**Background**

Schools teach simple mechanisms with kits that pupils build and keep. We want a wooden walking robot kit: a small two-legged figure that a pupil aged 8 or over assembles and that then walks by itself under electric power. Our trade is wooden kits cut from flat sheet. We can't pay for moulds, and we have no assembly staff: we cut, buy in, count and pack. The kit is a cheap product, bought by the class set, so cost decides between solutions that otherwise work.

**Goals**

- It walks forward on a desk or smooth floor at 50 mm/s or more.
- It keeps its balance on a surface up to 5 degrees out of level, in any direction, including while one leg is off the ground.
- It runs at 3 V, draws about 0.9 W when walking, and walks for 6 hours on one set of cells.
- A pupil builds it in a 90-minute lesson.
- The finished toy looks like a robot and shows how it works.

**Constraints**

- Volume: 20,000 kits a year.
- Finished size, at any point of its stride: at most 140 mm high, 125 mm wide and 100 mm long, to fit the classroom storage trays.
- Mass: at most 150 g with cells.
- Power comes from ordinary alkaline AA cells, changed without tools. The pupil must be able to switch the toy off.
- Classroom tools only: a small cross-head screwdriver and wood glue. No soldering and no drilling.
- Indoor use, dry, 10 to 30 °C. Sheet wood varies in thickness from batch to batch, and the kit must go together all the same.
- It must pass EN 71-1 and EN 62115 for its age group.

# The design

**What the walk asks**

At the 150 g limit the toy weighs 1.47 N. At each step one leg carries all of it, and the drive lifts it. Each leg must therefore balance the toy alone, and one cheap motor must lift it at 3 V.

**1. One gear motor for both legs**

I take a TT gear motor, 1:48, with a double shaft. One shaft keeps the two legs half a turn apart for good. Two motors would drift out of step and add about 30 g. A bare motor gives roughly 1 mN m stalled, so it would need a gear train that pupils have to align.

The motor stands upright in the body with its shaft low, 11.2 mm above the body's lower edge. That leaves a long distance up to the shoulders for guiding the legs.

**2. A crank below, a slot above**

Each leg hangs on a crank pin and slides on a fixed screw 41.3 mm above the shaft. A rocker link would guide it too, but needs three pivots a side instead of a pivot and a slot. The slot costs only cutting time.

The crank radius is 6 mm:
- Lift: 2 × 6 = 12 mm.
- Stride at the sole: 2 × 6 × (1 + 51.5/41.3) = 27 mm.
- Speed: two strides a turn at about 78 rpm, 54 × 1.3 = 70 mm/s before slip.
- Torque: 1.47 N × 6 mm = 9 mN m, plus an estimated 4 for friction. The motor gives an estimated 15 running and 40 stalled.

A 3 mm crank would walk at 35 mm/s, too slow. A 10 mm crank needs 15 mN m for the lift alone.

**3. Feet that reach past the middle**

The mass centre lies about 54 mm up. On a 5 degree side slope it moves 54 × tan 5° = 4.7 mm. Each foot's inner wing therefore reaches 8.25 mm past the body's middle, good for about 9 degrees. Feet that stopped at the middle would leave no margin on any slope.

Left and right feet now cross the same ground. They pass when one is 12 mm higher, and the wings are only 3.9 mm high where they overlap, so 8 mm remains with both legs upright.

Fore and aft, two feet 53 mm apart on each leg give 28 mm of base each way. With the shaft 6 mm off centre, 22 mm is left, or about 22 degrees.

**4. A body of four plates round the gearbox**

Everything wooden is 3 mm basswood plywood. Its crossed plies resist splitting at mortises and screws, which solid wood this thin would not. The front and rear plates are one piece used twice. They stand 24 mm apart on the tabs of two side plates, which stand 20 mm apart.

The gearbox is 18.8 mm thick, so a 0.6 mm card shim fills each flank. The shims also centre the shaft. The gearbox alone could shift 0.75 mm fore and aft, and the crank discs have only 0.5 mm to the plates.

The gearbox's peg enters the right plate. Two 2 × 23 screws bear on the case and bite in that plate.

**5. Joints that ignore the sheet's thickness**

Nominal 3 mm sheet measures 2.7 to 3 mm, so no joint may rely on the thickness for its grip. Each tab has two crush ribs on its cut edges, which make it 6.3 mm in a 6 mm mortise. The laser sets that fit, not the sheet.

**6. Cranks built up in layers**

Each crank is a hub and two 23 mm discs. The hub stops on the shaft's shoulder, inside a 16 mm hole in the side plate. Hub and plate are of the same sheet, so the disc runs 0.5 mm off the plate whatever the sheet measures.

Two discs give the crank screw 6 mm of wood. The shaft enters the outer disc by only 1.9 mm, so the three layers are glued face to face. Two crush ribs in each bore hold the layers while the glue sets.

**7. Shoulders level with the cranks**

A packing and a strip on each side plate bring the guide out to 19 mm from the middle, beside the disc face at 19.5 mm. The leg runs upright at 19.75 mm. The guide screw bites 5 mm deep, and its 5.7 mm flange keeps the leg on.

**8. Cells hung low**

A bought two-cell AA holder with a knife switch hangs under the body on two foam pads. It puts 46 g of cells below the shaft and needs no separate switch. It sits 1 mm ahead of the middle, and a toy that rocks backward has it stuck on further forward. The two leads are twisted through the tags' eyes, so nobody solders.

**Making**

- Twenty plywood pieces a kit, laser cut. They need no tooling, and the beam cuts the 0.5 mm radius bore ribs and square mortise corners that a router can't.
- The 1.4 mm screw pilots are drilled, to give the 2 mm screws a true hole.
- Two card shims, each cut in one stroke of a steel-rule die.
- Bought: gear motor, holder, pads, leads, cells and ten tapping screws.

**Assembly and service**

1. Slip a shim and a side plate over each shaft end, with the peg in the right plate.
2. Press on the front and rear plates, then drive the motor screws.
3. Screw a packing and a strip to each shoulder.
4. Press on hub and discs with glue between, pin holes in line on each side and opposite from side to side.
5. Stick on pads and holder.
6. Press two feet into each leg. Fit the legs with crank and guide screws, left slightly slack.
7. Twist on the leads, fit the cells, close the switch.

Cells come out by hand between the legs. Legs unscrew. To change the motor, the glued cranks must be pulled off and the foam pads peeled away.

**Check against the brief**

- Speed 50 mm/s: to be tested; 70 before slip.
- Level within 5 degrees: met standing, about 9 sideways and 22 fore and aft; to be tested walking.
- 3 V: met, with two cells in series.
- 0.9 W: to be tested; an estimated 0.3 A × 3 V = 0.9 W.
- 6 hours: to be tested; 0.3 A × 6 h = 1.8 Ah, close to what an alkaline AA gives.
- 90-minute build: to be tested.
- Looks like a robot and shows its working: met; it has a head with ears, and cranks and slots are in plain view.
- Height 140 mm: met, 51.5 + 12 + 61 = 124.5 at the top of the stride.
- Width 125 mm: met, 111.5.
- Length 100 mm: met, about 88 at full stride.
- Mass 150 g: met, about 118 from the parts' weights.
- AA cells changed without tools, and a switch: met.
- Screwdriver and glue only: met.
- Varying sheet: met from 2.7 to 2.9 mm by ribs and hubs; full 3 mm sheet is 0.1 mm tight across its 2.9 mm mortises, to be tested.
- EN 71-1: to be tested.
- EN 62115: missed; a loose lead can short rechargeable cells and make them hot enough to burn.
- Dry, 10 to 30 °C: to be tested, with the run time taken at 10 °C, where the cells give least.
- 20,000 kits a year: not shown; the laser and drilling hours for 20 × 20,000 = 400,000 plywood pieces have to be worked out.
- Cost: not costed; bought parts, sheet, machine time and packing must be priced before the design is settled.

**Trade-offs I accept**

- The bores fit the shaft two ways round, so a pupil can set both cranks alike. The leaflet must show them opposed.

**Still open**

- There is no fuse in the model yet: a stall draws about 1.1 A, and though the kit must say alkaline cells only, a child can fit rechargeable ones, which a loose lead can short and make hot enough to burn. Before release the holder must get a resettable fuse between each cell and its lead's tag, since one alone would miss a lead that touches the bare switch; both are to be tried with a blocked leg, and with each lead held to the switch and to the other lead. Two things have to be worked out first. Each tag is one strip with its cell's contact, so the holder's maker must say how he can part the two, hold both and join them through the fuse. And the fuses must carry the 0.3 A of walking at 30 °C yet trip in a stall, while each ohm they add takes 0.3 V, a tenth of the supply, from the walking motor.
- The leg is weakest at its pin hole. Walking puts 1.47 N × 21 mm over 10 mm³, about 3 MPa, there. A 6 N sideways push at the sole makes it 31 MPa, so rough hands can break a leg. It must be made wider round that hole.
- The twisted leads have no strain relief. A plate of the body must get holes to thread them through, so that a tug doesn't reach the tags.

design.py (build123d, millimetres) builds the pieces and their assembly, and ends with product, the parts list, where each made piece names the folder of its shop programs. Its other words: bodies: what moves as one, the first standing still; joins: how the copies of a body hold; joints: a tree, each at 0 in the pose drawn; after: joints that move first; holds_by: the pair that keeps a setting, or hand, or load; flexible: thin and springy; stops: copies that meet at the end of a range; loops: pins that close a linkage; couples: gears, screws, belts and cables; cables: drawn only; order: each copy with the way it comes from, and how far; show: about six seconds of the product at work; along: threaded on before the wire is fixed; yearly: how many are made in a year; spec: the ratings, loads, sizes and flows of such a product; drives: what moves each axis; balances: it walks, flies, swims or balances. Part 1 of 2:

FILE: design.py
"""Plywood walking robot kit: one gear motor, two opposed cranks, two slotted legs."""

from functools import cache
from math import acos, atan2, cos, degrees, pi, radians, sin, tan

from build123d import *


# The torso's frame: x to the robot's left, y to the rear, z up from the lower edge of the plates.

# ---- Plywood
PLY = 3  # basswood three-ply at its nominal size; such sheet measures 2.7 to 3
LEAD_IN = 0.4  # chamfer on every tenon
TENON = 6
MORTISE_W = PLY - 0.1  # sheet runs under its nominal size
RIB_H, RIB_R = 0.15, 1.2  # a crush rib on both cut edges of every tenon: it grips whatever the sheet measures
RIB_PITCH = TENON + 2 * (RIB_H - RIB_R)

# ---- TT gear motor without nose tab: its catalogue sizes, from the output axis
SHAFT_D, SHAFT_FLATS, SHAFT_L, FLAT_L, END_HOLE = 5.4, 3.6, 36.8, 7.9, 1.9  # the double shaft
BOX_W, BOX_T, BOX_END = 22.5, 18.8, 11.2
MOUNT_D, MOUNT_PITCH, MOUNT_UP = 3, 17.5, 20.6

# ---- Front and rear plates
PLATE_W = 32
DOME_FOOT = 45
DOME_H = 20.5
CAP_W, CAP_TOP, CAP_R = 10, 70, 2.8
EAR_X, EAR_Z, EAR_W, EAR_H = 17.7, 55, 3, 10.5
STALK_Z, STALK_H = 54.5, 3.5
TENON_Z = 29

# ---- Side plates and shoulders
SHIM_T = 0.6  # hard card
SIDE_GAP = BOX_T + 2 * SHIM_T
SIDE_W, SIDE_H = 24, 58
SHAFT_Z = BOX_END  # the gearbox ends flush with the plates, so the pads stick to both
HUB_HOLE = 16  # clears the crank's hub, and the crank screw's tip, which stands up to 1.4 out of discs of thin sheet
PEG_HOLE = 4.3
MOUNT_HOLE = 4
SHIM_W, SHIM_H, SHIM_R = SIDE_W - 0.2, 38, 1
SHAFT_HOLE = SHAFT_D + 0.3  # in the shims: it centres the shaft between the front and rear plates until the screws are tight
WIDE_WINDOW = (11.5, 41, 51.5)  # width, sill, head
NARROW_WINDOW = (5.5, 43, 49.5)  # likewise
GUIDE_Z = 52.5
STRIP_L, STRIP_H, STRIP_R = 23.5, 9, 2
SHOULDER_PITCH = 18
SMALL_PILOT, SMALL_CLEAR = 1.4, 2.2  # holes for the small screws

# ---- Cranks
DISC_D = 23  # runs 0.5 clear of the front and rear plates, and 0.9 of the holder
HUB_D, HUB_FLATS = 10, 8  # the hub's flats leave room for the crank screw's tip
BORE_PLAY, BORE_RIB_R = 0.1, 0.5  # the bore slides on the shaft, and only its two ribs are tight
CRANK_R = 6
CRANK_PILOT = 2.2
SPARE_HOLE = 3
LEG_PLAY = 0.25  # on each face of a leg: its screws are left this slack

# ---- Legs, measured from the crank pin
LEG_W, LEG_TOP, LEG_R = 10, 61, 1.5
PIVOT_HOLE = 3.3
SLOT_W, SLOT_FROM, SLOT_TO = 2.4, 29, 52.5
NOTCH_W, NOTCH_FROM = 1.5, 54.5
BAR_L, BAR_H, BAR_TOP = 64, 10.5, -34
FOOT_PITCH = 53

# ---- Feet, measured from the sole under the leg's outer face
OUTER_WING, INNER_WING = 33, 31
SEAT_H = 7  # the bar lies on the foot at this height
BOSS_W, BOSS_H, BOSS_R = 6.5, 19, 3.5
OUTER_KNEE = (22, 4.6)
INNER_HOLLOW, INNER_KNEE = (-13, 4.1), (-23, 3)
TIP_H = 0.3

# ---- Screws
SMALL_D, SMALL_L, SMALL_PITCH = 2, 9, 0.64
FLANGE_D, FLANGE_H, DOME_D, HEAD_H = 5.7, 0.5, 4, 1.8
PIN_D, PIN_L, PIN_PITCH = 2.9, 9.5, 1.1  # the crank screw
PIN_HEAD_D, PIN_HEAD_H = 5.3, 2.2  # ISO 7049 ST2.9
MOTOR_SCREW_D, MOTOR_SCREW_L, MOTOR_SCREW_PITCH = 2, 23, 0.64  # through the gearbox and its shim into the right side plate
MOTOR_HEAD_D, MOTOR_HEAD_H = 3.8, 1.5
FLAT_END, POINTED = 0.7, 0.2  # a screw's end, as a share of its diameter

# ---- The gear motor's case and gears, from its output axis
BOX_TOP, BOX_R, BOX_WALL = 27.5, 4, 1.2
PEG_D, PEG_H = 4, 2.2
CASE_SCREW_Y, CASE_SCREW_UP, CASE_SCREW_D, CASE_SCREW_L, CASE_SCREW_SUNK = 6.2, 24.8, 2, 15, 1.8
MOTOR_X, MOTOR_UP = -1.5, 29.5  # the motor's front face; the case parts on its axis
NECK_FLATS, NECK_TOP = 16.4, 37
LUG_W, LUG_UP, LUG_L, LUG_H = 4, 32.5, 3, 1.8
MODULE, BACKLASH = 0.5, 0.14
MOTOR_TEETH, CROWN_TEETH = 8, 32
PINION_TEETH, WHEEL_TEETH = 16, 32  # two stages alike
LAST_TEETH, OUTPUT_TEETH = 12, 36
GEAR_CENTRES = MODULE * (PINION_TEETH + WHEEL_TEETH) / 2
AXLE_D, AXLE_L, RUN = 2, 26, 0.1
GEAR_PIN_FROM, GEAR_PIN_L = -10.8, 19.8
GEAR_END = BOX_T / 2 - BOX_WALL - RUN  # hubs end here on both sides
CROWN_BACK, CROWN_FACE = -5.4, -4.2  # places along the axles
IDLER_FROM, IDLER_WHEEL, IDLER_STEP, IDLER_TO = -4, -2.4, -0.2, 3.8
THIRD_FROM, THIRD_STEP = 1.4, 3.4
OUTPUT_FROM, OUTPUT_TO = 4.2, 7.2

# ---- Size 130 motor, from its front face
CAN_D, CAN_FLATS, CAN_L, CAN_WALL = 20, 15, 19.5, 0.5
MOTOR_L, END_BOSS_D, END_BOSS_H, END_BOSS_FLAT = 25, 10, 2.2, 4
VENT_D, VENT_UP = 3, 13.5
NOSE_D, NOSE_L, BUSH_D = 6, 1.6, 4
KEY_W, KEY_L = 2.6, 2
ROTOR_FROM, ROTOR_TO, PINION_L = -11.3, 28, 4
STACK_D, STACK_FROM, STACK_L = 13, 5, 9
POLE_W, COIL_FROM, COIL_TO, COIL_T = 1.8, 2, 4.6, 1.3
COMMUTATOR_D, BRUSH_UP, BRUSH_W, BRUSH_T = 3.2, 21.5, 2.4, 0.2
TAG_Y, TAG_EYE_X = 5.7, -9.8
STRAP_W, STRAP_T, STRAP_RING, STRAP_FROM = 10.6, 0.8, 15, 1
STRAP_JOG = (8, 10.5)  # between these it leaves the case's neck and comes to lie on the can
STRAP_KNEE, STRAP_BULGE, STRAP_R = 18, 2, 3

# ---- Cell holder, from the middle of its closed back; the cells hang below
PAD_L, PAD_W, PAD_T = 35, 11, 1.2
HOLDER_AHEAD = 1  # the trim of the walk: a toy that rocks over backward has its holder stuck on further forward
HOLDER_L, HOLDER_W, HOLDER_H, HOLDER_WALL = 59, 32, 13.3, 1
RIM_H, END_R, SEAM = 7.2, 5, 0.15
BAY_L, TAIL_SLOT = 4, 3.5
END_NOTCH_X, END_NOTCH_R = 3, 1.3
WING_L, WING_H, WING_BARB = 20, 12.2, 0.5
FIXING_D, FIXING_PITCH = 3.7, 37
CELL_D, CELL_L, NUB_D, NUB_L = 14.3, 50.3, 5.1, 1.2  # IEC LR6
CELL_X, CELL_Z = 7.4, -8
STRIP_T, CONTACT_W, EYE_D = 0.4, 6.6, 1.8
WALL_Y = HOLDER_L / 2 - HOLDER_WALL
POLE_Y = WALL_Y - 3 * STRIP_T  # the faces that cells and springs bear on
SPRING_L = 2 * POLE_Y - CELL_L  # fitted; free it is 8 long
BLADE_L, BLADE_WIDE, BLADE_NECK, BLADE_JOG = 25, 15.5, 18, 0.9
BLADE_OPEN, BLADE_SHUT = -26, 90  # degrees from hanging straight down
RIVET_D, RIVET_HEAD, CONTACT_SHOULDERS = 2, 6, 9
SPRING_WIRE, SPRING_TURNS, SPRING_TIP = 0.5, 3, 2.4
TAG_EYE_Z, PIVOT_TAIL, CLIP_TAIL = -3.6, 5.5, 4.5
LEAD_D = 1.4

CRANK_POSE = 38  # the left pin stands this far above level, ahead of the shaft
SIDE_X = SIDE_GAP / 2
HUB_X = SHAFT_L / 2 - FLAT_L  # the hub stops on the shoulder where the flats end
DISC_X = HUB_X + PLY  # hub and side plate are of one sheet, so the disc runs 0.5 off the plate whatever the sheet measures
LEG_X = DISC_X + 2 * PLY + LEG_PLAY
SOLE = BAR_TOP - BAR_H - SEAT_H
PIN_Y, PIN_Z = CRANK_R * cos(radians(CRANK_POSE)), CRANK_R * sin(radians(CRANK_POSE))
LEFT_SWING = -degrees(atan2(PIN_Y, GUIDE_Z - SHAFT_Z - PIN_Z))
RIGHT_SWING = degrees(atan2(PIN_Y, GUIDE_Z - SHAFT_Z + PIN_Z))

ABOVE = (Align.CENTER, Align.MIN)
STANDING = (Align.CENTER, Align.CENTER, Align.MIN)
HANGING = (Align.CENTER, Align.CENTER, Align.MAX)


# ======== Plywood and card pieces: each lies flat on z = 0, as it is cut

def make_body_plate():
    """Front and rear: a dome with a cap and two ears."""
    with BuildPart() as plate:
        with BuildSketch() as outline:
            Rectangle(PLATE_W, DOME_FOOT, align=ABOVE)
            with Locations((0, DOME_FOOT)):
                Ellipse(PLATE_W / 2, DOME_H)
                RectangleRounded(CAP_W, CAP_TOP - DOME_FOOT, CAP_R, align=ABOVE)
            with Locations((0, STALK_Z)):
                Rectangle(2 * EAR_X, STALK_H)
            with Locations((-EAR_X, EAR_Z), (EAR_X, EAR_Z)):
                SlotOverall(EAR_H, EAR_W, rotation=90)
            with Locations((0, TENON_Z)), GridLocations(SIDE_GAP + PLY, 0, 2, 1):
                Rectangle(MORTISE_W, TENON, mode=Mode.SUBTRACT)
        extrude(amount=PLY)
    return plate.part


def side_outline(window):
    """What both side plates share: tenons, hub and peg holes, shoulder pilots and a window for the strap's lug."""
    width, sill, head = window
    with BuildSketch() as outline:
        with Locations((0, TENON_Z)):
            Rectangle(SIDE_W + 2 * PLY, TENON)
        chamfer(outline.vertices(), LEAD_IN)
        with Locations((0, TENON_Z)), GridLocations(SIDE_W + PLY, RIB_PITCH, 2, 2):
            Circle(RIB_R)
        Rectangle(SIDE_W, SIDE_H, align=ABOVE)
        with Locations((0, SHAFT_Z)):
            Circle(HUB_HOLE / 2, mode=Mode.SUBTRACT)
        with Locations((0, SHAFT_Z + GEAR_CENTRES)):
            Circle(PEG_HOLE / 2, mode=Mode.SUBTRACT)
        with Locations((0, sill)):
            Rectangle(width, head - sill, align=ABOVE, mode=Mode.SUBTRACT)
        with Locations((0, GUIDE_Z)), GridLocations(SHOULDER_PITCH, 0, 2, 1):
            Circle(SMALL_PILOT / 2, mode=Mode.SUBTRACT)
    return outline.sketch


def make_right_side_plate():
    """The gearbox is pegged and screwed to this plate. Each screw has the whole sheet to bite in and holds some 60 N; walking asks 4 N of the two."""
    outline = side_outline(WIDE_WINDOW)
    with BuildPart() as plate:
        extrude(outline, amount=PLY)
        with Locations((0, SHAFT_Z + MOUNT_UP)), GridLocations(MOUNT_PITCH, 0, 2, 1):  # pilots in line with the TT gearbox's holes
            Hole(SMALL_PILOT / 2)
    return plate.part


def make_left_side_plate():
    """The motor screws go in through its two upper holes, and their heads lie 2 deep in them."""
    outline = side_outline(NARROW_WINDOW)
    with BuildPart() as plate:
        extrude(outline, amount=PLY)
        with Locations((0, SHAFT_Z + MOUNT_UP)), GridLocations(MOUNT_PITCH, 0, 2, 1):  # in line with the TT gearbox's holes
            Hole(MOUNT_HOLE / 2)
    return plate.part


def shim_corners():
    """The shim's outline, counter-clockwise, with a notch in each edge for a motor screw."""
    edge, root = SHIM_W / 2, (MOUNT_PITCH - MOUNT_HOLE) / 2
    low, high = (SHAFT_Z + MOUNT_UP + way * MOUNT_HOLE / 2 for way in (-1, 1))
    half = [(edge, 0), (edge, low), (root, low), (root, high), (edge, high), (edge, SHIM_H)]
    return half + [(-x, y) for x, y in reversed(half)]


def make_gearbox_shim():
    """Die-cut card, one on each flank of the gearbox: it is boxed in without play, and its shaft stands out alike on both sides."""
    with BuildPart() as shim:
        with BuildSketch() as outline:
            Polygon(*shim_corners(), align=None)
            fillet(outline.vertices(), SHIM_R)
            with Locations((0, SHAFT_Z)):
                Circle(SHAFT_HOLE / 2, mode=Mode.SUBTRACT)
            with Locations((0, SHAFT_Z + GEAR_CENTRES)):
                Circle(PEG_HOLE / 2, mode=Mode.SUBTRACT)
        extrude(amount=SHIM_T)
    return shim.part


def make_shoulder_strip():
    with BuildPart() as strip:
        with BuildSketch():
            RectangleRounded(STRIP_L, STRIP_H, STRIP_R)
            Circle(SMALL_PILOT / 2, mode=Mode.SUBTRACT)  # the guide screw bites here
            with GridLocations(SHOULDER_PITCH, 0, 2, 1):  # the shoulder screws pass, and draw it down
                Circle(SMALL_CLEAR / 2, mode=Mode.SUBTRACT)
        extrude(amount=PLY)
    return strip.part


def make_shoulder_packing():
    """Under the strip. The shoulder screws bite in it as well as in the side plate, which alone would strip."""
    with BuildPart() as packing:
        with BuildSketch():
            RectangleRounded(STRIP_L, STRIP_H, STRIP_R)
            with GridLocations(SHOULDER_PITCH / 2, 0, 3, 1):
                Circle(SMALL_PILOT / 2, mode=Mode.SUBTRACT)
        extrude(amount=PLY)
    return packing.part


def flatted(diameter, flats):
    """A circle with two flats, which face along x."""
    with BuildSketch() as section:
        Circle(diameter / 2)
        Rectangle(flats, 2 * diameter, mode=Mode.INTERSECT)
    return section.sketch


def crank_bore():
    """For the TT shaft, 5.4 x 3.6. The flats carry the torque; a crush rib on each round end, led in by the shaft's chamfer, holds it on.
    A thumb presses one layer home with 10 to 30 N."""
    slide = flatted(SHAFT_D + BORE_PLAY, SHAFT_FLATS + BORE_PLAY)
    with BuildSketch() as bore:
        add(slide)
        with GridLocations(0, SHAFT_D + 2 * (BORE_RIB_R - RIB_H), 1, 2):
            Circle(BORE_RIB_R, mode=Mode.SUBTRACT)
    return bore.sketch


def make_crank_hub():
    """The crank's innermost layer, within the side plate's hole. It sets the discs' running gap."""
    outline, bore = flatted(HUB_D, HUB_FLATS), crank_bore()
    with BuildPart() as hub:
        with BuildSketch():
            add(outline)
            add(bore, mode=Mode.SUBTRACT)
        extrude(amount=PLY)
    return hub.part


def make_crank_disc():
    bore = crank_bore()
    with BuildPart() as disc:
        with BuildSketch():
            Circle(DISC_D / 2)
            add(bore, mode=Mode.SUBTRACT)
            with Locations((CRANK_R, 0)):
                Circle(CRANK_PILOT / 2, mode=Mode.SUBTRACT)
            with Locations((-CRANK_R, 0)):
                Circle(SPARE_HOLE / 2, mode=Mode.SUBTRACT)
        extrude(amount=PLY)
    return disc.part


def make_leg():
    with BuildPart() as leg:
        with BuildSketch() as outline:
            with Locations((0, BAR_TOP)):
                Rectangle(LEG_W, LEG_TOP - BAR_TOP, align=ABOVE)
            fillet(outline.vertices().group_by(Axis.Y)[-1], LEG_R)
            with Locations((0, BAR_TOP - BAR_H / 2)):
                Rectangle(BAR_L, BAR_H)
                with GridLocations(FOOT_PITCH, 0, 2, 1):
                    Rectangle(MORTISE_W, TENON, mode=Mode.SUBTRACT)
            Circle(PIVOT_HOLE / 2, mode=Mode.SUBTRACT)
            with Locations((0, (SLOT_FROM + SLOT_TO) / 2)):
                SlotOverall(SLOT_TO - SLOT_FROM, SLOT_W, rotation=90, mode=Mode.SUBTRACT)
            with Locations((0, NOTCH_FROM)):
                Rectangle(NOTCH_W, LEG_TOP - NOTCH_FROM, align=ABOVE, mode=Mode.SUBTRACT)
        extrude(amount=PLY)
    return leg.part


def make_foot():
    """x runs outward from the leg's outer face. The tenon goes through the bar, which lies on the inner wing."""
    with BuildPart() as foot:
        with BuildSketch() as outline:
            with Locations((0, SEAT_H + BAR_H / 2)):
                Rectangle(PLY, TENON, align=(Align.MAX, Align.CENTER))
            chamfer(outline.vertices().group_by(Axis.X)[0], LEAD_IN)
            with Locations((-PLY / 2, SEAT_H + BAR_H / 2)), GridLocations(0, RIB_PITCH, 1, 2):
                Circle(RIB_R)
            with BuildLine():
                Polyline((-INNER_WING, TIP_H), (-INNER_WING, 0), (OUTER_WING, 0), (OUTER_WING, TIP_H))
                outer = Line((BOSS_W, SEAT_H), OUTER_KNEE)
                TangentArc(OUTER_KNEE, (OUTER_WING, TIP_H), tangent=outer % 1)
                Line((BOSS_W, SEAT_H), (BOSS_W, BOSS_H - BOSS_R))
                RadiusArc((BOSS_W - BOSS_R, BOSS_H), (BOSS_W, BOSS_H - BOSS_R), BOSS_R)
                Polyline((BOSS_W - BOSS_R, BOSS_H), (0, BOSS_H), (0, SEAT_H), (-PLY, SEAT_H))
                inner = Line(INNER_HOLLOW, INNER_KNEE)
                TangentArc(INNER_HOLLOW, (-PLY, SEAT_H), tangent=-(inner % 0))
                TangentArc(INNER_KNEE, (-INNER_WING, TIP_H), tangent=inner % 1)
            make_face()
        extrude(amount=PLY)
    return foot.part


# ======== Screws, pads and cells (bought)

def tapping_screw(d, length, head_d, head_h, end, flange_d=0):
    """A domed pan head with a cross recess on z = 0; the shank points down."""
    rim, crown = (head_d / 2, 0.4 * head_h), (0.1 * head_d, head_h)
    with BuildPart() as screw:
        with BuildSketch(Plane.XZ):
            with BuildLine():
                Polyline(crown, (0, head_h), (0, -length), (end * d / 2, -length), (d / 2, (1 - end) * d - length), (d / 2, 0), (head_d / 2, 0), rim)
                TangentArc(crown, rim, tangent=(1, 0))
            make_face()
        revolve(axis=Axis.Z)
        if flange_d:
            Cylinder(flange_d / 2, FLANGE_H, align=STANDING)
        for plane in (Plane.XZ, Plane.YZ):
            with BuildSketch(plane):
                Polygon((-0.33 * head_d, head_h), (-0.1 * head_d, 0.25 * head_h), (0.1 * head_d, 0.25 * head_h), (0.33 * head_d, head_h), align=None)
            extrude(amount=0.08 * head_d, both=True, mode=Mode.SUBTRACT)
    return screw.part


def make_washer_head_screw():
    return tapping_screw(SMALL_D, SMALL_L, DOME_D, HEAD_H, FLAT_END, FLANGE_D)


def make_crank_screw():
    return tapping_screw(PIN_D, PIN_L, PIN_HEAD_D, PIN_HEAD_H, FLAT_END)


def make_motor_screw():
    return tapping_screw(MOTOR_SCREW_D, MOTOR_SCREW_L, MOTOR_HEAD_D, MOTOR_HEAD_H, FLAT_END)


def make_foam_pad():
    with BuildPart() as pad:
        with BuildSketch():
            RectangleRounded(PAD_W, PAD_L, 1)
        extrude(amount=PAD_T)
    return pad.part


def make_cell():
    with BuildPart() as cell:
        Cylinder(CELL_D / 2, CELL_L - NUB_L, align=STANDING)
        fillet(cell.edges().filter_by(GeomType.CIRCLE), 0.5)
        Cylinder(NUB_D / 2, CELL_L, align=STANDING)
    return cell.part


# ======== The gear motor (one bought unit)

@cache
def gear_case():
    """Both halves as one, about the output axis (x), the motor's seat upward."""
    neck = flatted(BOX_W - 0.1, NECK_FLATS)
    seat = flatted(CAN_D + RUN, CAN_FLATS + RUN)
    with BuildPart() as case:
        with BuildSketch(Plane.YZ) as outside:
            with Locations((0, -BOX_END)):
                Rectangle(BOX_W, BOX_END + BOX_TOP, align=ABOVE)
            fillet(outside.vertices().group_by(Axis.Y)[0], BOX_R)
        extrude(amount=BOX_T / 2, both=True)
        with BuildSketch(Plane.XY.offset(BOX_TOP)), Locations((MOTOR_X, 0)):
            add(neck)
        extrude(amount=NECK_TOP - BOX_TOP)
        # Lugs for the strap, ramped from above
        with BuildSketch(Plane.XZ), Locations((MOTOR_X, LUG_UP)):
            root, crest = NECK_FLATS / 2, NECK_FLATS / 2 + LUG_H
            Polygon((-crest, 0), (crest, 0), (crest, LUG_L / 3), (root, LUG_L), (-root, LUG_L), (-crest, LUG_L / 3), align=None)
        extrude(amount=LUG_W / 2, both=True)
        # The locating peg, which is also the gear pin's seat
        with BuildSketch(Plane.YZ.offset(-BOX_T / 2)), Locations((0, GEAR_CENTRES)):
            Circle(PEG_D / 2)
        extrude(amount=-PEG_H)
        chamfer(case.faces().filter_by(Axis.X).sort_by(Axis.X)[0].edges(), LEAD_IN)
        # Gear chamber, with bosses left round the holes
        with BuildSketch(Plane.YZ):
            with Locations((0, BOX_WALL - BOX_END)):
                RectangleRounded(BOX_W - 2 * BOX_WALL, BOX_END + BOX_TOP - 2 * BOX_WALL, BOX_R - BOX_WALL, align=ABOVE)
            for side in (-1, 1):
                with Locations((side * MOUNT_PITCH / 2, MOUNT_UP), (side * CASE_SCREW_Y, CASE_SCREW_UP), (side * MOUNT_PITCH / 2, CASE_SCREW_UP)):
                    Circle(MOUNT_D / 2 + BOX_WALL, mode=Mode.SUBTRACT)
        extrude(amount=BOX_T / 2 - BOX_WALL, both=True, mode=Mode.SUBTRACT)
        # Motor seat
        with BuildSketch(Plane.XY.offset(MOTOR_UP)), Locations((MOTOR_X, 0)):
            add(seat)
        extrude(amount=CAN_L, mode=Mode.SUBTRACT)
        with Locations((MOTOR_X, 0, MOTOR_UP)):
            Cylinder(NOSE_D / 2, MOTOR_UP - CASE_SCREW_UP, align=HANGING, mode=Mode.SUBTRACT)
        # Output bearings, mounting holes, pin seats and screw holes
        with BuildSketch(Plane.YZ):
            Circle((SHAFT_D + RUN) / 2)
            with Locations((0, MOUNT_UP)), GridLocations(MOUNT_PITCH, 0, 2, 1):
                Circle(MOUNT_D / 2)
        extrude(amount=BOX_T, both=True, mode=Mode.SUBTRACT)
        with Locations(Plane.YZ.offset(GEAR_PIN_FROM)), Locations((0, GEAR_CENTRES)):
            Cylinder(AXLE_D / 2, GEAR_PIN_L, align=STANDING, mode=Mode.SUBTRACT)
        with Locations(Plane.YZ.offset(BOX_T / 2)), Locations((0, CASE_SCREW_UP)), GridLocations(2 * CASE_SCREW_Y, 0, 2, 1):
            CounterBoreHole(CASE_SCREW_D / 2, CASE_SCREW_D, CASE_SCREW_SUNK, CASE_SCREW_SUNK + CASE_SCREW_L + 0.6)
    return case.part


def case_half(keep):
    whole = gear_case()
    with BuildPart() as half:
        add(whole)
        split(bisect_by=Plane.YZ.offset(MOTOR_X), keep=keep)
    return half.part


def make_right_gear_case():
    return case_half(Keep.BOTTOM)


def make_left_gear_case():
    return case_half(Keep.TOP)


def make_case_screw():
    return tapping_screw(CASE_SCREW_D, CASE_SCREW_L, 1.8 * CASE_SCREW_D, 0.8 * CASE_SCREW_D, POINTED)


@cache
def toothed(teeth):
    """A spur gear's outline, 20 degrees, with a tooth on +x."""
    pitch = MODULE * teeth / 2
    base, root, tip = pitch * cos(radians(20)), pitch - 1.25 * MODULE, pitch + 0.9 * MODULE
    start = max(base, root)

    def flank(tooth, side, r):
        roll = acos(base / max(r, base))
        half = (pi * MODULE - BACKLASH) / (4 * pitch) + tan(radians(20)) - radians(20) - tan(roll) + roll
        angle = 2 * pi * tooth / teeth + side * half
        return r * cos(angle), r * sin(angle)

    with BuildSketch() as gear:
        with BuildLine():
            for k in range(teeth):
                for side in (-1, 1):
                    ThreePointArc(*(flank(k, side, r) for r in (start, (start + tip) / 2, tip)))
                    if root < base:
                        Line(flank(k, side, root), flank(k, side, base))
                Line(flank(k, -1, tip), flank(k, 1, tip))
                Line(flank(k, 1, root), flank(k + 1, -1, root))
        make_face()
    return gear.sketch


def stepped_gear(wheel_from, step, pinion_to, pinion_teeth, hub_from):
    wheel, pinion = toothed(WHEEL_TEETH), toothed(pinion_teeth)
    with BuildPart() as gear:
        with BuildSketch(Plane.XY.offset(wheel_from)):
            add(wheel)
        extrude(amount=step - wheel_from)
        with BuildSketch(Plane.XY.offset(step)):
            add(pinion)
        extrude(amount=pinion_to - step)
        with Locations((0, 0, hub_from)):
            Cylinder(AXLE_D, step - hub_from, align=STANDING)
        Hole((AXLE_D + RUN) / 2)
    return gear.part


def make_idler_gear():
    return stepped_gear(IDLER_WHEEL, IDLER_STEP, IDLER_TO, PINION_TEETH, IDLER_FROM)


def make_third_gear():
    return stepped_gear(THIRD_FROM, THIRD_STEP, GEAR_END, LAST_TEETH, THIRD_FROM)


def make_crown_gear():
    pinion = toothed(PINION_TEETH)
    pitch = MODULE * CROWN_TEETH / 2
    inner, outer = pitch - MODULE, pitch + 2 * MODULE
    high = MOTOR_X - MODULE * MOTOR_TEETH / 2 + 0.8 * MODULE - CROWN_FACE
    with BuildPart() as tooth:
        with BuildSketch(Plane.YZ.offset(inner)), Locations((0, CROWN_FACE)):
            Trapezoid(2.2 * MODULE, high, 67, align=ABOVE)
        extrude(amount=outer - inner - RUN)
    with BuildPart() as gear:
        with Locations((0, 0, CROWN_BACK)):
            Cylinder(outer, CROWN_FACE - CROWN_BACK, align=STANDING)
        with PolarLocations(0, CROWN_TEETH):
            add(tooth.part)
        with BuildSketch(Plane.XY.offset(CROWN_FACE)):
            add(pinion)
        extrude(amount=IDLER_STEP - CROWN_FACE)
        with Locations((0, 0, -GEAR_END)):
            Cylinder(AXLE_D, GEAR_END + THIRD_FROM - RUN, align=STANDING)
        Hole((AXLE_D + RUN) / 2)
    return gear.part


def shaft_end(inner):
    """One end of the double shaft, from that place on the axis to its flatted tip, with a collar inside the case."""
    with BuildPart() as end:
        with Locations((0, 0, inner)):
            Cylinder(SHAFT_D / 2, SHAFT_L / 2 - inner, align=STANDING)
        chamfer(end.edges().group_by(Axis.Z)[-1], LEAD_IN)
        with Locations((0, 0, OUTPUT_TO)):
            Cylinder(SHAFT_D / 2 + 0.8, GEAR_END - OUTPUT_TO, align=STANDING)
        with Locations((0, 0, SHAFT_L / 2)):
            with GridLocations(SHAFT_FLATS + SHAFT_D, 0, 2, 1):
                Box(SHAFT_D, SHAFT_D, FLAT_L, align=HANGING, mode=Mode.SUBTRACT)
            Hole(END_HOLE / 2)
        Cylinder(AXLE_D / 2, AXLE_L, mode=Mode.SUBTRACT)
    return end.part


def make_output_gear():
    wheel, end = toothed(OUTPUT_TEETH), shaft_end(OUTPUT_FROM)
    with BuildPart() as gear:
        with BuildSketch(Plane.XY.offset(OUTPUT_FROM)):
            add(wheel)
        extrude(amount=OUTPUT_TO - OUTPUT_FROM)
        Hole(AXLE_D / 2)
        add(end)
    return gear.part


def make_output_stub():
    return shaft_end(RUN - IDLER_FROM)


def make_output_axle():
    with BuildPart() as axle:
        Cylinder(AXLE_D / 2, AXLE_L)
        chamfer(axle.edges().filter_by(GeomType.CIRCLE), 0.3)
    return axle.part


def make_gear_pin():
    with BuildPart() as pin:
        with Locations((0, 0, GEAR_PIN_FROM)):
            Cylinder(AXLE_D / 2, GEAR_PIN_L, align=STANDING)
        chamfer(pin.edges().filter_by(GeomType.CIRCLE), 0.3)
    return pin.part


def make_motor_pinion():
    outline = toothed(MOTOR_TEETH)
    with BuildPart() as pinion:
        extrude(outline, amount=PINION_L, dir=(0, 0, 1))
        Hole(AXLE_D / 2)
    return pinion.part


def make_motor_can():
    outside, inside = flatted(CAN_D, CAN_FLATS), flatted(CAN_D - 2 * CAN_WALL, CAN_FLATS - 2 * CAN_WALL)
    with BuildPart() as can:
        extrude(outside, amount=CAN_L)
        fillet(can.edges().group_by(Axis.Z)[0], CAN_WALL)
        Cylinder(NOSE_D / 2, NOSE_L, align=HANGING)
        with BuildSketch(Plane.XY.offset(CAN_WALL)):
            add(inside)
        extrude(amount=CAN_L, mode=Mode.SUBTRACT)
        Hole(BUSH_D / 2)
        with Locations((0, 0, CAN_L)):  # notches that key the end cap
            Box(CAN_D, KEY_W, KEY_L, align=HANGING, mode=Mode.SUBTRACT)
        with Locations(Plane.YZ), Locations((0, VENT_UP)):  # a vent in each flat
            Hole(VENT_D / 2)
    return can.part


def make_motor_bush():
    with BuildPart() as bush:
        with Locations((0, 0, CAN_WALL)):
            Cylinder(BUSH_D / 2, NOSE_L + CAN_WALL, align=HANGING)
        Hole((AXLE_D + RUN / 2) / 2)
    return bush.part


def make_magnet():
    inside = flatted(CAN_D - 2 * CAN_WALL, CAN_FLATS - 2 * CAN_WALL - 1)
    with BuildPart() as magnet:
        with BuildSketch(Plane.XY.offset(STACK_FROM - 2)):
            add(inside)
            Circle(STACK_D / 2 + 0.4, mode=Mode.SUBTRACT)
            with Locations((0, CAN_D / 5)):
                Rectangle(CAN_D, CAN_D, align=ABOVE, mode=Mode.INTERSECT)
        extrude(amount=STACK_L + 4)
    return magnet.part


def make_end_cap():
    outside = flatted(CAN_D, CAN_FLATS)
    spigot = flatted(CAN_D - 2 * CAN_WALL, CAN_FLATS - 2 * CAN_WALL)
    room = flatted(CAN_D - 3, CAN_FLATS - 3)
    with BuildPart() as cap:
        with BuildSketch(Plane.XY.offset(CAN_L)):
            add(outside)
        extrude(amount=MOTOR_L - CAN_L)
        fillet(cap.edges().group_by(Axis.Z)[-1], 1)
        with BuildSketch(Plane.XY.offset(MOTOR_L)):  # the bearing's boss, with a flat on the side away from the tags
            Circle(END_BOSS_D / 2)
            with Locations((END_BOSS_FLAT, 0)):
                Rectangle(END_BOSS_D, END_BOSS_D, align=(Align.MIN, Align.CENTER), mode=Mode.SUBTRACT)
        extrude(amount=END_BOSS_H)
        fillet(cap.edges().group_by(Axis.Z)[-1], 0.4)
        with BuildSketch(Plane.XY.offset(CAN_L - KEY_L)):
            add(spigot)
            Rectangle(CAN_FLATS, KEY_W)
        extrude(amount=KEY_L)
        with BuildSketch(Plane.XY.offset(MOTOR_L - 1)):
            add(room)
        extrude(amount=-MOTOR_L, mode=Mode.SUBTRACT)
        with Locations((0, 0, MOTOR_L + END_BOSS_H)):
            CounterBoreHole((AXLE_D + RUN / 2) / 2, 1.6, 0.4)
        with Locations((-CAN_FLATS / 2, 0, BRUSH_UP)), GridLocations(0, 2 * TAG_Y, 1, 2):  # slits for the brushes
            Box(CAN_FLATS / 2, BRUSH_T, BRUSH_W, mode=Mode.SUBTRACT)
    return cap.part


def make_brush():
    """A leaf that lies on the commutator and leaves the cap as a solder tag."""
    rub = (COMMUTATOR_D + BRUSH_T) / 2
    path = [(1.5, rub), (-2, rub), (-4, TAG_Y), (TAG_EYE_X, TAG_Y)]
    with BuildPart() as brush:
        with BuildSketch():
            Polygon(*[(x, y - BRUSH_T / 2) for x, y in path], *[(x, y + BRUSH_T / 2) for x, y in reversed(path)], align=None)
        extrude(amount=BRUSH_W / 2, both=True)
        with Locations(Plane.XZ.offset(-TAG_Y)), Locations((TAG_EYE_X, 0)):
            Cylinder(BRUSH_W / 2, BRUSH_T)
            Cylinder(BRUSH_W / 4, BRUSH_T, mode=Mode.SUBTRACT)
    return brush.part


def make_rotor():
    """Shaft and three-pole stack."""
    with BuildPart() as rotor:
        with Locations((0, 0, ROTOR_FROM)):
            Cylinder(AXLE_D / 2, ROTOR_TO - ROTOR_FROM, align=STANDING)
        chamfer(rotor.edges().filter_by(GeomType.CIRCLE), 0.3)
        with BuildSketch(Plane.XY.offset(STACK_FROM)):
            Circle(STACK_D / 2)
            Circle(STACK_D / 2 - 1, mode=Mode.SUBTRACT)
            with PolarLocations(STACK_D / 2, 3, start_angle=60):
                Rectangle(4, 2, mode=Mode.SUBTRACT)
            with PolarLocations(STACK_D / 4, 3):
                Rectangle(STACK_D / 2 - 1, POLE_W)
            Circle(COIL_FROM)
        extrude(amount=STACK_L)
        with Locations((0, 0, CAN_WALL + RUN)):  # thrust sleeve
            Cylinder(COMMUTATOR_D / 2, STACK_FROM, align=STANDING)
    return rotor.part


def make_rotor_coil():
    with BuildPart() as coil:
        with BuildSketch(Plane.YZ.offset(COIL_FROM)), Locations((0, STACK_FROM + STACK_L / 2)):
            RectangleRounded(POLE_W + 2 * COIL_T, STACK_L + 2 * COIL_T, COIL_T)
            Rectangle(POLE_W, STACK_L, mode=Mode.SUBTRACT)
        extrude(amount=COIL_TO - COIL_FROM)
    return coil.part


def make_commutator():
    foot, top = STACK_FROM + STACK_L, MOTOR_L - 1 - RUN
    with BuildPart() as commutator:
        with Locations((0, 0, foot)):
            Cylinder(COMMUTATOR_D / 2, top - foot, align=STANDING)
        with Locations((0, 0, top)), PolarLocations(COMMUTATOR_D / 2, 3):  # gaps between its three bars
            Box(0.6, 0.2, 5, align=HANGING, mode=Mode.SUBTRACT)
        with Locations((0, 0, foot + COIL_T)):  # risers, on which the coils end
            Cylinder(COIL_TO - COIL_T, 0.6, align=STANDING)
        with Locations((0, 0, top)):
            Hole(AXLE_D / 2, top - foot)
    return commutator.part


def make_motor_strap():
    """A soft clear band: a ring round the end cap's boss, and two arms that bulge over the cap, lie on the can and hook on the lugs."""
    arm, close, top = (NECK_FLATS + STRAP_T) / 2, (CAN_FLATS + STRAP_T) / 2, MOTOR_L + STRAP_T / 2
    half = [(arm, STRAP_FROM), (arm, STRAP_JOG[0]), (close, STRAP_JOG[1]), (close, STRAP_KNEE), (close + STRAP_BULGE, top)]
    with BuildPart() as strap:
        with BuildSketch(Plane.XZ):
            with BuildLine():
                FilletPolyline(*half, *[(-x, z) for x, z in reversed(half)], radius=STRAP_R)
                offset(amount=STRAP_T / 2, side=Side.BOTH)
            make_face()
        extrude(amount=STRAP_W / 2, both=True)
        with BuildSketch(Plane.XY.offset(MOTOR_L)):
            Circle(STRAP_RING / 2)
            Rectangle(CAN_FLATS - 2, STRAP_RING, mode=Mode.INTERSECT)
        extrude(amount=STRAP_T)
        with Locations((0, 0, MOTOR_L + STRAP_T)):
            Hole((END_BOSS_D + RUN) / 2, STRAP_T)
        with Locations((0, 0, LUG_UP - MOTOR_UP)):  # windows that hook on the lugs
            Box(3 * arm, LUG_W + 2 * RUN, LUG_L + 1, align=STANDING, mode=Mode.SUBTRACT)
    return strap.part


# ======== The cell holder with its knife switch (one bought unit)

def make_holder():
    with BuildPart() as holder:
        with BuildSketch():
            RectangleRounded(HOLDER_W, HOLDER_L, 0.8)
        extrude(amount=-RIM_H)
        # End walls, which step out a little at the mould's parting
        with BuildSketch(Plane.XZ) as end:
            with Locations((0, -HOLDER_H)):
                Rectangle(HOLDER_W - 2 * SEAM, HOLDER_H - RIM_H, align=ABOVE)
            fillet(end.vertices().group_by(Axis.Y)[0], END_R)
        extrude(amount=HOLDER_L / 2 + SEAM, both=True)
        with Locations((0, 0, -RIM_H)):
            Box(HOLDER_W, 2 * WALL_Y, HOLDER_H, align=HANGING, mode=Mode.SUBTRACT)
        # Wings that the cells snap past
        with BuildSketch(Plane.XZ):
            with Locations((0, -WING_H)):
                Trapezoid(HOLDER_W, WING_H - RIM_H, 80, rotation=180, align=(Align.CENTER, Align.MAX))
            Rectangle(2 * (CELL_X + CELL_D / 2 - WING_BARB), 3 * WING_H, mode=Mode.SUBTRACT)
        extrude(amount=WING_L / 2, both=True)
        # Two troughs, and a bay for the contacts at each end
        with BuildSketch(Plane.XZ), Locations((0, CELL_Z)), GridLocations(2 * CELL_X, 0, 2, 1):
            Circle((CELL_D + RUN) / 2)
        extrude(amount=WALL_Y, both=True, mode=Mode.SUBTRACT)
        with Locations((0, 0, -HOLDER_WALL)):
            Box(2 * CELL_X, 2 * WALL_Y, HOLDER_H, align=HANGING, mode=Mode.SUBTRACT)
            with GridLocations(0, 2 * WALL_Y - BAY_L, 1, 2):
                Box(HOLDER_W - 2 * HOLDER_WALL, BAY_L, HOLDER_H, align=HANGING, mode=Mode.SUBTRACT)
            Box(HOLDER_WALL, WING_L, RIM_H / 2, align=HANGING)  # rib between the cells
        with GridLocations(2 * CELL_X, 2 * WALL_Y - TAIL_SLOT, 2, 2):  # slots for the contacts' tails
            Box(CONTACT_W + RUN, TAIL_SLOT, 2 * HOLDER_WALL, align=HANGING, mode=Mode.SUBTRACT)
        with GridLocations(0, FIXING_PITCH, 1, 2):
            Hole(FIXING_D / 2)
        with Locations(Plane.XZ.offset(WALL_Y)), Locations((END_NOTCH_X, -HOLDER_H - END_NOTCH_R / 2)):  # notch in the switch's end wall
            Cylinder(END_NOTCH_R, 3 * HOLDER_WALL, mode=Mode.SUBTRACT)
    return holder.part


def bent_contact(path, end, eye):
    """A plate on the end wall (y = 0) whose tail is bent along the path (y, z) and rounded off at the place end.
    Its shoulders lie under the holder's back and its tail over it, so it can leave neither way."""
    with BuildPart() as contact:
        with BuildSketch(Plane.YZ):
            with BuildLine():
                FilletPolyline(*path, radius=1.25 * STRIP_T)
                offset(amount=STRIP_T / 2, side=Side.BOTH, kind=Kind.INTERSECTION)
            make_face()
        extrude(amount=CONTACT_W / 2, both=True)
        with Locations((0, path[0][0], -HOLDER_WALL)):
            Box(CONTACT_SHOULDERS, STRIP_T, -path[0][1] - HOLDER_WALL, align=HANGING)
        with Locations(end):
            Cylinder(CONTACT_W / 2, STRIP_T)
            if eye:
                Cylinder(EYE_D / 2, STRIP_T, mode=Mode.SUBTRACT)
    return contact.part


def folded_contact(tail, eye):
    """At the switch's end the tail is folded inward, over the holder's back."""
    mid, lift = STRIP_T / 2, STRIP_T
    return bent_contact([(mid, CELL_Z - CONTACT_W / 2), (mid, lift), (tail, lift)], Pos(0, tail, lift), eye)


def make_pivot_contact():
    plate = folded_contact(PIVOT_TAIL, eye=False)
    with BuildPart() as contact:
        add(plate)
        with Locations(Plane.XZ.offset(-STRIP_T)), Locations((0, CELL_Z)):  # the blade's rivet
            Cylinder(RIVET_D / 2, STRIP_T, align=HANGING)
            with Locations((0, 0, -STRIP_T)):
                Cylinder(RIVET_HEAD / 2, STRIP_T, align=HANGING)
    return contact.part


def make_clip_contact():
    plate = folded_contact(CLIP_TAIL, eye=True)
    with BuildPart() as contact:
        add(plate)
        with BuildSketch(Plane.YZ):  # the jaw, which the blade slides behind and the cell bears on
            back, mouth = CELL_Z + CONTACT_W / 2 + 1, CELL_Z - CONTACT_W / 2
            Polygon((STRIP_T, back), (2 * STRIP_T, back), (2 * STRIP_T, mouth + 1), (2.6 * STRIP_T, mouth), (3 * STRIP_T, mouth), (3 * STRIP_T, back + STRIP_T), (STRIP_T, back + STRIP_T), align=None)
        extrude(amount=CONTACT_W / 2, both=True)
    return contact.part


def make_solder_tag():
    """At the rear: a plate on the end wall, its tail folded over the wall and down its outside."""
    mid, outside = STRIP_T / 2, HOLDER_WALL + STRIP_T
    path = [(-mid, CELL_Z - CONTACT_W / 2), (-mid, STRIP_T), (outside, STRIP_T), (outside, TAG_EYE_Z)]
    plate = bent_contact(path, Pos(0, outside, TAG_EYE_Z) * Rot(90, 0, 0), eye=True)
    with BuildPart() as tag:
        add(plate)
        with Locations(Plane.XZ.offset(STRIP_T)), Locations((0, CELL_Z)):
            Cylinder(RIVET_HEAD / 2, 2 * STRIP_T, align=STANDING)
    return tag.part


def make_switch_blade():
    """About its rivet, hanging open; the narrow handle is joggled, and stops on the holder's rim when shut."""
    half, rim = CONTACT_W / 2, -RIM_H - CELL_Z
    with BuildPart() as blade:
        with BuildSketch(Plane.YZ):
            path = [(0, half), (0, -BLADE_NECK), (BLADE_JOG, -BLADE_NECK - 3), (BLADE_JOG, -BLADE_L)]
            Polygon(*path, *[(y + STRIP_T, z) for y, z in reversed(path)], align=None)
        extrude(amount=half, both=True)
        with BuildSketch(Plane.XZ):
            tip = BLADE_L - (half + rim) / 2
            with BuildLine():
                Polyline((-half, 0), (-half, -BLADE_WIDE), (-rim, -BLADE_NECK), (-rim, -tip))
                ThreePointArc((-rim, -tip), ((half - rim) / 2, -BLADE_L), (half, -tip))
                Line((half, -tip), (half, 0))
                ThreePointArc((half, 0), (0, half), (-half, 0))
            make_face()
            Circle((RIVET_D + RUN) / 2, mode=Mode.SUBTRACT)
        extrude(amount=3, both=True, mode=Mode.INTERSECT)
    return blade.part


def make_cell_spring():
    """A conical coil at its fitted length; its closed end turn is crimped round the contact's rivet head."""
    wide, rise = (RIVET_HEAD + SPRING_WIRE) / 2, SPRING_L - SPRING_WIRE
    with BuildPart() as spring:
        with BuildLine() as coil:
            Helix(rise / SPRING_TURNS, rise, wide - RUN, center=(0, 0, SPRING_WIRE / 2), cone_angle=-degrees(atan2(wide - SPRING_TIP / 2, rise)))
        with BuildSketch(Plane(coil.line @ 0, z_dir=coil.line % 0)):
            Circle(SPRING_WIRE / 2)
        sweep(is_frenet=True)
        with BuildSketch(Plane.XZ), Locations((wide, 0)):
            Rectangle(SPRING_WIRE, 1.2 * SPRING_WIRE)
        revolve(axis=Axis.Z)
    return spring.part


# ======== Places

def meshed(turn, teeth, mate_teeth, toward):
    """How a gear is turned to mesh with one that stands at turn and sees it in that direction."""
    return toward + 180 - 180 / mate_teeth + (toward - turn) * teeth / mate_teeth

ACROSS = Plane.YZ.location  # stands a flat piece upright, its thickness toward +x
FACING = Plane.XZ.location  # its thickness toward the front

TORSO = Pos(0, 0, -SOLE) * Rot(-RIGHT_SWING, 0, 0) * Pos(0, -PIN_Y, PIN_Z - SHAFT_Z)
GEARBOX = TORSO * Pos(0, 0, SHAFT_Z)
GEAR_PIN = GEARBOX * Pos(0, 0, GEAR_CENTRES)
MOTOR = GEARBOX * Pos(MOTOR_X, 0, MOTOR_UP)
HOLDER = TORSO * Pos(0, -HOLDER_AHEAD, -PAD_T)
LEFT_LEG = GEARBOX * Pos(LEG_X, -PIN_Y, PIN_Z) * Rot(LEFT_SWING, 0, 0)
RIGHT_LEG = GEARBOX * Pos(-LEG_X, PIN_Y, -PIN_Z) * Rot(RIGHT_SWING, 0, 0) * Rot(0, 0, 180)

OUTPUT_TURN = 180 - CRANK_POSE
THIRD_TURN = meshed(OUTPUT_TURN, OUTPUT_TEETH, LAST_TEETH, 90)
IDLER_TURN = meshed(THIRD_TURN, WHEEL_TEETH, PINION_TEETH, 270)
CROWN_TURN = meshed(IDLER_TURN, WHEEL_TEETH, PINION_TEETH, 90)
PINION_TURN = 180 - 180 / MOTOR_TEETH + (CROWN_TURN - 90) * CROWN_TEETH / MOTOR_TEETH
LEFT_CRANK = GEARBOX * ACROSS * Rot(0, 0, OUTPUT_TURN)  # z outward, x toward the crank pin
RIGHT_CRANK = LEFT_CRANK * Rot(0, 180, 0)

if __name__ == "__main__":
    body_plate, packing, strip = make_body_plate(), make_shoulder_packing(), make_shoulder_strip()
    shim, hub, disc, leg, foot = make_gearbox_shim(), make_crank_hub(), make_crank_disc(), make_leg(), make_foot()
    washer_screw, crank_screw, motor_screw, case_screw = make_washer_head_screw(), make_crank_screw(), make_motor_screw(), make_case_screw()
    pad, cell, spring, tag = make_foam_pad(), make_cell(), make_cell_spring(), make_solder_tag()
    magnet, brush, coil = make_magnet(), make_brush(), make_rotor_coil()
    shoulders = [TORSO * Rot(0, 0, turn) * Pos(0, 0, GUIDE_Z) * ACROSS for turn in (0, 180)]  # left, right; z outward
    assembly = Compound(children=[
        TORSO * Pos(0, -SIDE_W / 2, 0) * FACING * body_plate,  # Body plate-1
        TORSO * Pos(0, SIDE_W / 2 + PLY, 0) * FACING * body_plate,  # Body plate-2
        TORSO * Pos(SIDE_X, 0, 0) * ACROSS * make_left_side_plate(),  # Left side plate-1
        TORSO * Pos(-SIDE_X - PLY, 0, 0) * ACROSS * make_right_side_plate(),  # Right side plate-1
        *[TORSO * Rot(0, 0, turn) * Pos(BOX_T / 2, 0, 0) * ACROSS * shim for turn in (0, 180)],  # Gearbox shim
        *[GEARBOX * Pos(BOX_T / 2, way * MOUNT_PITCH / 2, MOUNT_UP) * ACROSS * motor_screw for way in (-1, 1)],  # Motor screw
        *[side * Pos(0, 0, SIDE_X + PLY) * packing for side in shoulders],  # Shoulder packing
        *[side * Pos(0, 0, SIDE_X + 2 * PLY) * strip for side in shoulders],  # Shoulder strip
        *[side * Pos(way * SHOULDER_PITCH / 2, 0, SIDE_X + 3 * PLY) * washer_screw for side in shoulders for way in (-1, 1)],  # Shoulder screw
        *[side * Pos(0, 0, LEG_X + PLY + LEG_PLAY) * washer_screw for side in shoulders],  # Guide screw
        *[side * Pos(0, 0, HUB_X) * hub for side in (LEFT_CRANK, RIGHT_CRANK)],  # Crank hub
        *[side * Pos(0, 0, DISC_X + layer * PLY) * disc for side in (LEFT_CRANK, RIGHT_CRANK) for layer in (0, 1)],  # Crank disc
        *[side * Pos(CRANK_R, 0, LEG_X + PLY + LEG_PLAY) * crank_screw for side in (LEFT_CRANK, RIGHT_CRANK)],  # Crank screw
        *[side * ACROSS * leg for side in (LEFT_LEG, RIGHT_LEG)],  # Leg
        *[side * Pos(PLY, (way * FOOT_PITCH + PLY) / 2, SOLE) * FACING * foot for side in (LEFT_LEG, RIGHT_LEG) for way in (-1, 1)],  # Foot
        GEARBOX * make_right_gear_case(),  # Right gear case-1
        GEARBOX * make_left_gear_case(),  # Left gear case-1
        *[GEARBOX * Pos(BOX_T / 2 - CASE_SCREW_SUNK, way * CASE_SCREW_Y, CASE_SCREW_UP) * ACROSS * case_screw for way in (-1, 1)],  # Case screw
        GEAR_PIN * ACROSS * make_gear_pin(),  # Gear pin-1
        GEAR_PIN * ACROSS * Rot(0, 0, CROWN_TURN) * make_crown_gear(),  # Crown gear-1
        GEARBOX * ACROSS * Rot(0, 0, IDLER_TURN) * make_idler_gear(),  # Idler gear-1
        GEAR_PIN * ACROSS * Rot(0, 0, THIRD_TURN) * make_third_gear(),  # Third gear-1
        LEFT_CRANK * make_output_gear(),  # Output gear-1
        RIGHT_CRANK * make_output_stub(),  # Output stub-1
        LEFT_CRANK * make_output_axle(),  # Output axle-1
        MOTOR * make_motor_can(),  # Motor can-1
        MOTOR * make_motor_bush(),  # Motor bush-1
        *[MOTOR * Rot(0, 0, turn) * magnet for turn in (0, 180)],  # Magnet
        MOTOR * make_end_cap(),  # End cap-1
        *[MOTOR * Pos(0, 0, BRUSH_UP) * Rot(turn, 0, 0) * brush for turn in (180, 0)],  # Brush
        MOTOR * make_rotor(),  # Rotor-1
        *[MOTOR * Rot(0, 0, turn) * coil for turn in (0, 120, 240)],  # Rotor coil
        MOTOR * make_commutator(),  # Commutator-1
        MOTOR * Pos(0, 0, ROTOR_FROM) * Rot(0, 0, PINION_TURN) * make_motor_pinion(),  # Motor pinion-1
        MOTOR * make_motor_strap(),  # Motor strap-1
        *[TORSO * Pos(way * (PAD_W + RUN) / 2, 0, -PAD_T) * pad for way in (1, -1)],  # Foam pad
        HOLDER * make_holder(),  # Holder-1
        HOLDER * Pos(CELL_X, -WALL_Y, 0) * make_pivot_contact(),  # Pivot contact-1
        HOLDER * Pos(-CELL_X, -WALL_Y, 0) * make_clip_contact(),  # Clip contact-1
        *[HOLDER * Pos(way * CELL_X, WALL_Y, 0) * tag for way in (1, -1)],  # Solder tag
        HOLDER * Pos(CELL_X, STRIP_T - WALL_Y, CELL_Z) * make_switch_blade(),  # Switch blade-1
        *[HOLDER * Rot(0, 0, turn) * Pos(CELL_X, -POLE_Y, CELL_Z) * Rot(-90, 0, 0) * spring for turn in (0, 180)],  # Cell spring
        *[HOLDER * Rot(0, 0, turn) * Pos(CELL_X, SPRING_L - POLE_Y, CELL_Z) * Rot(-90, 0, 0) * cell for turn in (0, 180)],  # Cell
    ])


def at(frame, *point):
    return list((frame * Pos(*point)).position)


def along(frame, *way):
    return list((frame * Pos(*way)).position - frame.position)


def lead(finish, points):
    """A lead through points of the torso."""
    ways = [(Vector(points[min(k + 1, len(points) - 1)]) - Vector(points[max(k - 1, 0)])).normalized() for k in range(len(points))]
    return {"d": LEAD_D, "finish": finish, "through": [["torso", at(TORSO, *p), along(TORSO, *w)] for p, w in zip(points, ways)]}


def copies(name, count):
    return [f"{name}-{k + 1}" for k in range(count)]


def plywood(folder):
    return {"folder": folder, "material": "plywood", "finish": "plywood"}


def of_motor(material, finish, grams):
    return {"bought": "TT gear motor 3 V 1.1 A stalled, 1:48 gearbox, double shaft, no nose tab", "material": material, "finish": finish, "grams": grams}


def of_holder(material, finish, grams):
    return {"bought": "battery holder 2 x AA with knife switch 3 V 2 A", "material": material, "finish": finish, "grams": grams}


def self_tapping(name, finish, grams, d, pitch, length):
    return {"bought": name, "material": "steel", "finish": finish, "grams": grams,
            "threads": [{"male": True, "d": d, "pitch": -pitch, "from": [0, 0, 0], "to": [0, 0, -length]}]}


WASHER_SCREW = self_tapping("washer-head tapping screw PWB 2x9, flat end", "zinc steel", 0.35, SMALL_D, SMALL_PITCH, SMALL_L)
LEFT, RIGHT = [1, 0, 0], [-1, 0, 0]
UP, DOWN = along(TORSO, 0, 0, 1), along(TORSO, 0, 0, -1)
FRONT, REAR = along(TORSO, 0, -1, 0), along(TORSO, 0, 1, 0)
OUTPUT = ["Output gear-1", "Output stub-1", "Output axle-1"]
CRANK_LAYERS = {"Output gear-1": ["Crank hub-1", "Crank disc-1", "Crank disc-2"], "Output stub-1": ["Crank hub-2", "Crank disc-3", "Crank disc-4"]}
ROTOR = ["Rotor-1", *copies("Rotor coil", 3), "Commutator-1", "Motor pinion-1"]
GEAR_MOTOR = ["Right gear case-1", "Left gear case-1", *copies("Case screw", 2), "Gear pin-1", "Crown gear-1", "Idler gear-1", "Third gear-1", *OUTPUT,
              "Motor can-1", "Motor bush-1", *copies("Magnet", 2), "End cap-1", *copies("Brush", 2), *ROTOR, "Motor strap-1"]
CELL_HOLDER = ["Holder-1", "Pivot contact-1", "Clip contact-1", *copies("Solder tag", 2), "Switch blade-1", *copies("Cell spring", 2)]
BRUSH_EYE_X, BRUSH_EYE_Z = MOTOR_X + TAG_EYE_X, SHAFT_Z + MOTOR_UP + BRUSH_UP
TAG_EYE_Y = HOLDER_L / 2 + 1.5 * STRIP_T - HOLDER_AHEAD
# The leads hang over the right ear and loop outside the right leg's sweep
RED_WAY = [(BRUSH_EYE_X, -TAG_Y - BRUSH_T, BRUSH_EYE_Z), (-13, -10.5, 62), (-13.5, -14.5, 60), (-14, -17, 54), (-15, -17, 46.5), (-18.5, -14.5, 38),
           (-26.5, -8.5, 31), (-37, 4.5, 21.5), (-41, 13, 12.5), (-35, 23, 0), (-22, 33, -7), (-8, 36, -7), (1, 34, -6), (CELL_X, TAG_EYE_Y, TAG_EYE_Z - PAD_T)]
BLUE_WAY = [(BRUSH_EYE_X, TAG_Y - BRUSH_T, BRUSH_EYE_Z), (-15, 1.5, 62), (-17.5, -6, 60.5), (-21.5, -11.5, 56.5), (-23, -15, 47), (-24.5, -14.5, 38.5),
            (-28.5, -12, 31), (-35, -4.5, 23), (-38, 4, 16), (-32, 16.5, 6.5), (-24, 27, 0), (-15, 32, -3.5), (-CELL_X, TAG_EYE_Y, TAG_EYE_Z - PAD_T)]

product = {
    "name": "Plywood walking robot kit",
    "yearly": 20000,
    "pieces": {
        "Body plate": plywood("body_plate"),
        "Left side plate": plywood("left_side_plate"),
        "Right side plate": plywood("right_side_plate"),
        "Gearbox shim": {"folder": "gearbox_shim", "material": "card", "finish": "black card"},
        "Shoulder packing": plywood("shoulder_packing"),
        "Shoulder strip": plywood("shoulder_strip"),
        "Crank hub": plywood("crank_hub"),
        "Crank disc": plywood("crank_disc"),
        "Leg": plywood("leg"),
        "Foot": plywood("foot"),
        "Shoulder screw": WASHER_SCREW,
        "Guide screw": WASHER_SCREW,
        "Crank screw": self_tapping("pan-head tapping screw ISO 7049 ST2.9x9.5, flat end", "nickel", 0.6, PIN_D, PIN_PITCH, PIN_L),
        "Motor screw": self_tapping("pan-head tapping screw PB 2x23, flat end", "blackened steel", 0.6, MOTOR_SCREW_D, MOTOR_SCREW_PITCH, MOTOR_SCREW_L),
        "Foam pad": {"bought": "double-sided adhesive foam pad 35 x 11 x 1.2", "material": "foam", "finish": "white plastic", "grams": 0.1},
        "Cell": {"bought": "CELL AA", "finish": "#c4182a paint", "grams": 23},
        "Right gear case": of_motor("ABS", "#e6c41c plastic", 2.9),
        "Left gear case": of_motor("ABS", "#e6c41c plastic", 3.5),
        "Case screw": of_motor("steel", "zinc steel", 0.4),
        "Gear pin": of_motor("steel", "steel", 0.5),
        "Crown gear": of_motor("acetal (POM)", "white plastic", 0.7),
        "Idler gear": of_motor("acetal (POM)", "white plastic", 0.8),
        "Third gear": of_motor("acetal (POM)", "white plastic", 0.7),
        "Output gear": of_motor("acetal (POM)", "white plastic", 1.3),
        "Output stub": of_motor("acetal (POM)", "white plastic", 0.4),
        "Output axle": of_motor("steel", "steel", 0.6),
        "Motor can": of_motor("steel", "zinc steel", 5.3),
        "Motor bush": of_motor("bronze", "brass", 0.1),
        "Magnet": of_motor("ferrite", "dark grey plastic", 2.3),
        "End cap": of_motor("PA6", "black plastic", 1),
        "Brush": of_motor("phosphor bronze", "copper", 0.05),
        "Rotor": of_motor("steel", "steel", 4.2),
        "Rotor coil": of_motor("copper", "copper", 0.6),
        "Commutator": of_motor("copper", "copper", 0.3),
        "Motor pinion": of_motor("acetal (POM)", "white plastic", 0.1),
        "Motor strap": of_motor("PVC", "clear", 0.7),
        "Holder": of_holder("ABS", "black plastic", 7),
        "Pivot contact": of_holder("steel", "nickel", 0.5),
        "Clip contact": of_holder("steel", "nickel", 0.6),
        "Solder tag": of_holder("steel", "nickel", 0.6),
        "Switch blade": of_holder("steel", "nickel", 0.5),
        "Cell spring": {**of_holder("spring steel", "nickel", 0.12), "flexible": True},
    },
    "bodies": {
        "torso": ["Body plate-1"],
        "crank": [*OUTPUT, *copies("Crank hub", 2), *copies("Crank disc", 4), *copies("Crank screw", 2)],
        "left leg": ["Leg-1", "Foot-1", "Foot-2"],
        "right leg": ["Leg-2", "Foot-3", "Foot-4"],
        "third gear": ["Third gear-1"],
        "idler gear": ["Idler gear-1"],
        "crown gear": ["Crown gear-1"],
        "rotor": ROTOR,
        "blade": ["Switch blade-1"],
    },
    # Tenons, hubs and discs hold by their crush ribs. A crank's three layers take wood glue on their faces as they go onto the shaft,
    # which lines them up; once it has set they are one block on the whole 7.9 of the flats.
    "joins": [
        *[[side, plate, "press"] for side in ("Left side plate-1", "Right side plate-1") for plate in copies("Body plate", 2)],
        *[[f"Foot-{k + 1}", f"Leg-{k // 2 + 1}", "press"] for k in range(4)],
        *[[shaft, layer, "press"] for shaft, layers in CRANK_LAYERS.items() for layer in layers],
        *[[inner, outer, "glue"] for layers in CRANK_LAYERS.values() for inner, outer in zip(layers, layers[1:])],
        *[[pad, stuck, "glue"] for pad in copies("Foam pad", 2) for stuck in ("Holder-1", *copies("Body plate", 2))],
        *[["Foam pad-1", stuck, "glue"] for stuck in ("Left gear case-1", "Left side plate-1")],
        *[["Foam pad-2", stuck, "glue"] for stuck in ("Right gear case-1", "Right side plate-1")],
        ["Cell spring-1", "Pivot contact-1", "crimp"],
        ["Cell spring-2", "Solder tag-2", "crimp"],
        *[[cell, "Holder-1", "snap"] for cell in copies("Cell", 2)],
    ],
    "joints": [
        # The crank turns only while the switch is shut.
        {"name": "crank", "type": "hinge", "on": "torso", "moves": "crank", "at": at(GEARBOX, 0, 0, 0), "axis": LEFT, "after": {"switch": BLADE_SHUT}},
        {"name": "left pin", "type": "hinge", "on": "crank", "moves": "left leg", "at": at(LEFT_LEG, PLY / 2, 0, 0), "axis": LEFT},
        {"name": "right pin", "type": "hinge", "on": "crank", "moves": "right leg", "at": at(RIGHT_LEG, PLY / 2, 0, 0), "axis": LEFT},
        {"name": "third gear", "type": "hinge", "on": "torso", "moves": "third gear", "at": at(GEAR_PIN, THIRD_STEP, 0, 0), "axis": LEFT},
        {"name": "idler gear", "type": "hinge", "on": "torso", "moves": "idler gear", "at": at(GEARBOX, IDLER_STEP, 0, 0), "axis": LEFT},
        {"name": "crown gear", "type": "hinge", "on": "torso", "moves": "crown gear", "at": at(GEAR_PIN, CROWN_FACE, 0, 0), "axis": LEFT},
        {"name": "rotor", "type": "hinge", "on": "torso", "moves": "rotor", "at": at(MOTOR, 0, 0, 0), "axis": UP},
        {"name": "switch", "type": "hinge", "on": "torso", "moves": "blade", "at": at(HOLDER, CELL_X, 1.5 * STRIP_T - WALL_Y, CELL_Z), "axis": REAR,
         "range": [BLADE_OPEN, BLADE_SHUT], "holds_by": ["Switch blade-1", "Pivot contact-1"]},
    ],
    # With the left leg swung back the blade opens further still, as far as the holder's rim
    "stops": [{"joint": "switch", "at": BLADE_SHUT, "between": ["Switch blade-1", "Holder-1"]},
              {"joint": "switch", "at": BLADE_OPEN, "between": ["Switch blade-1", "Leg-1"]}],
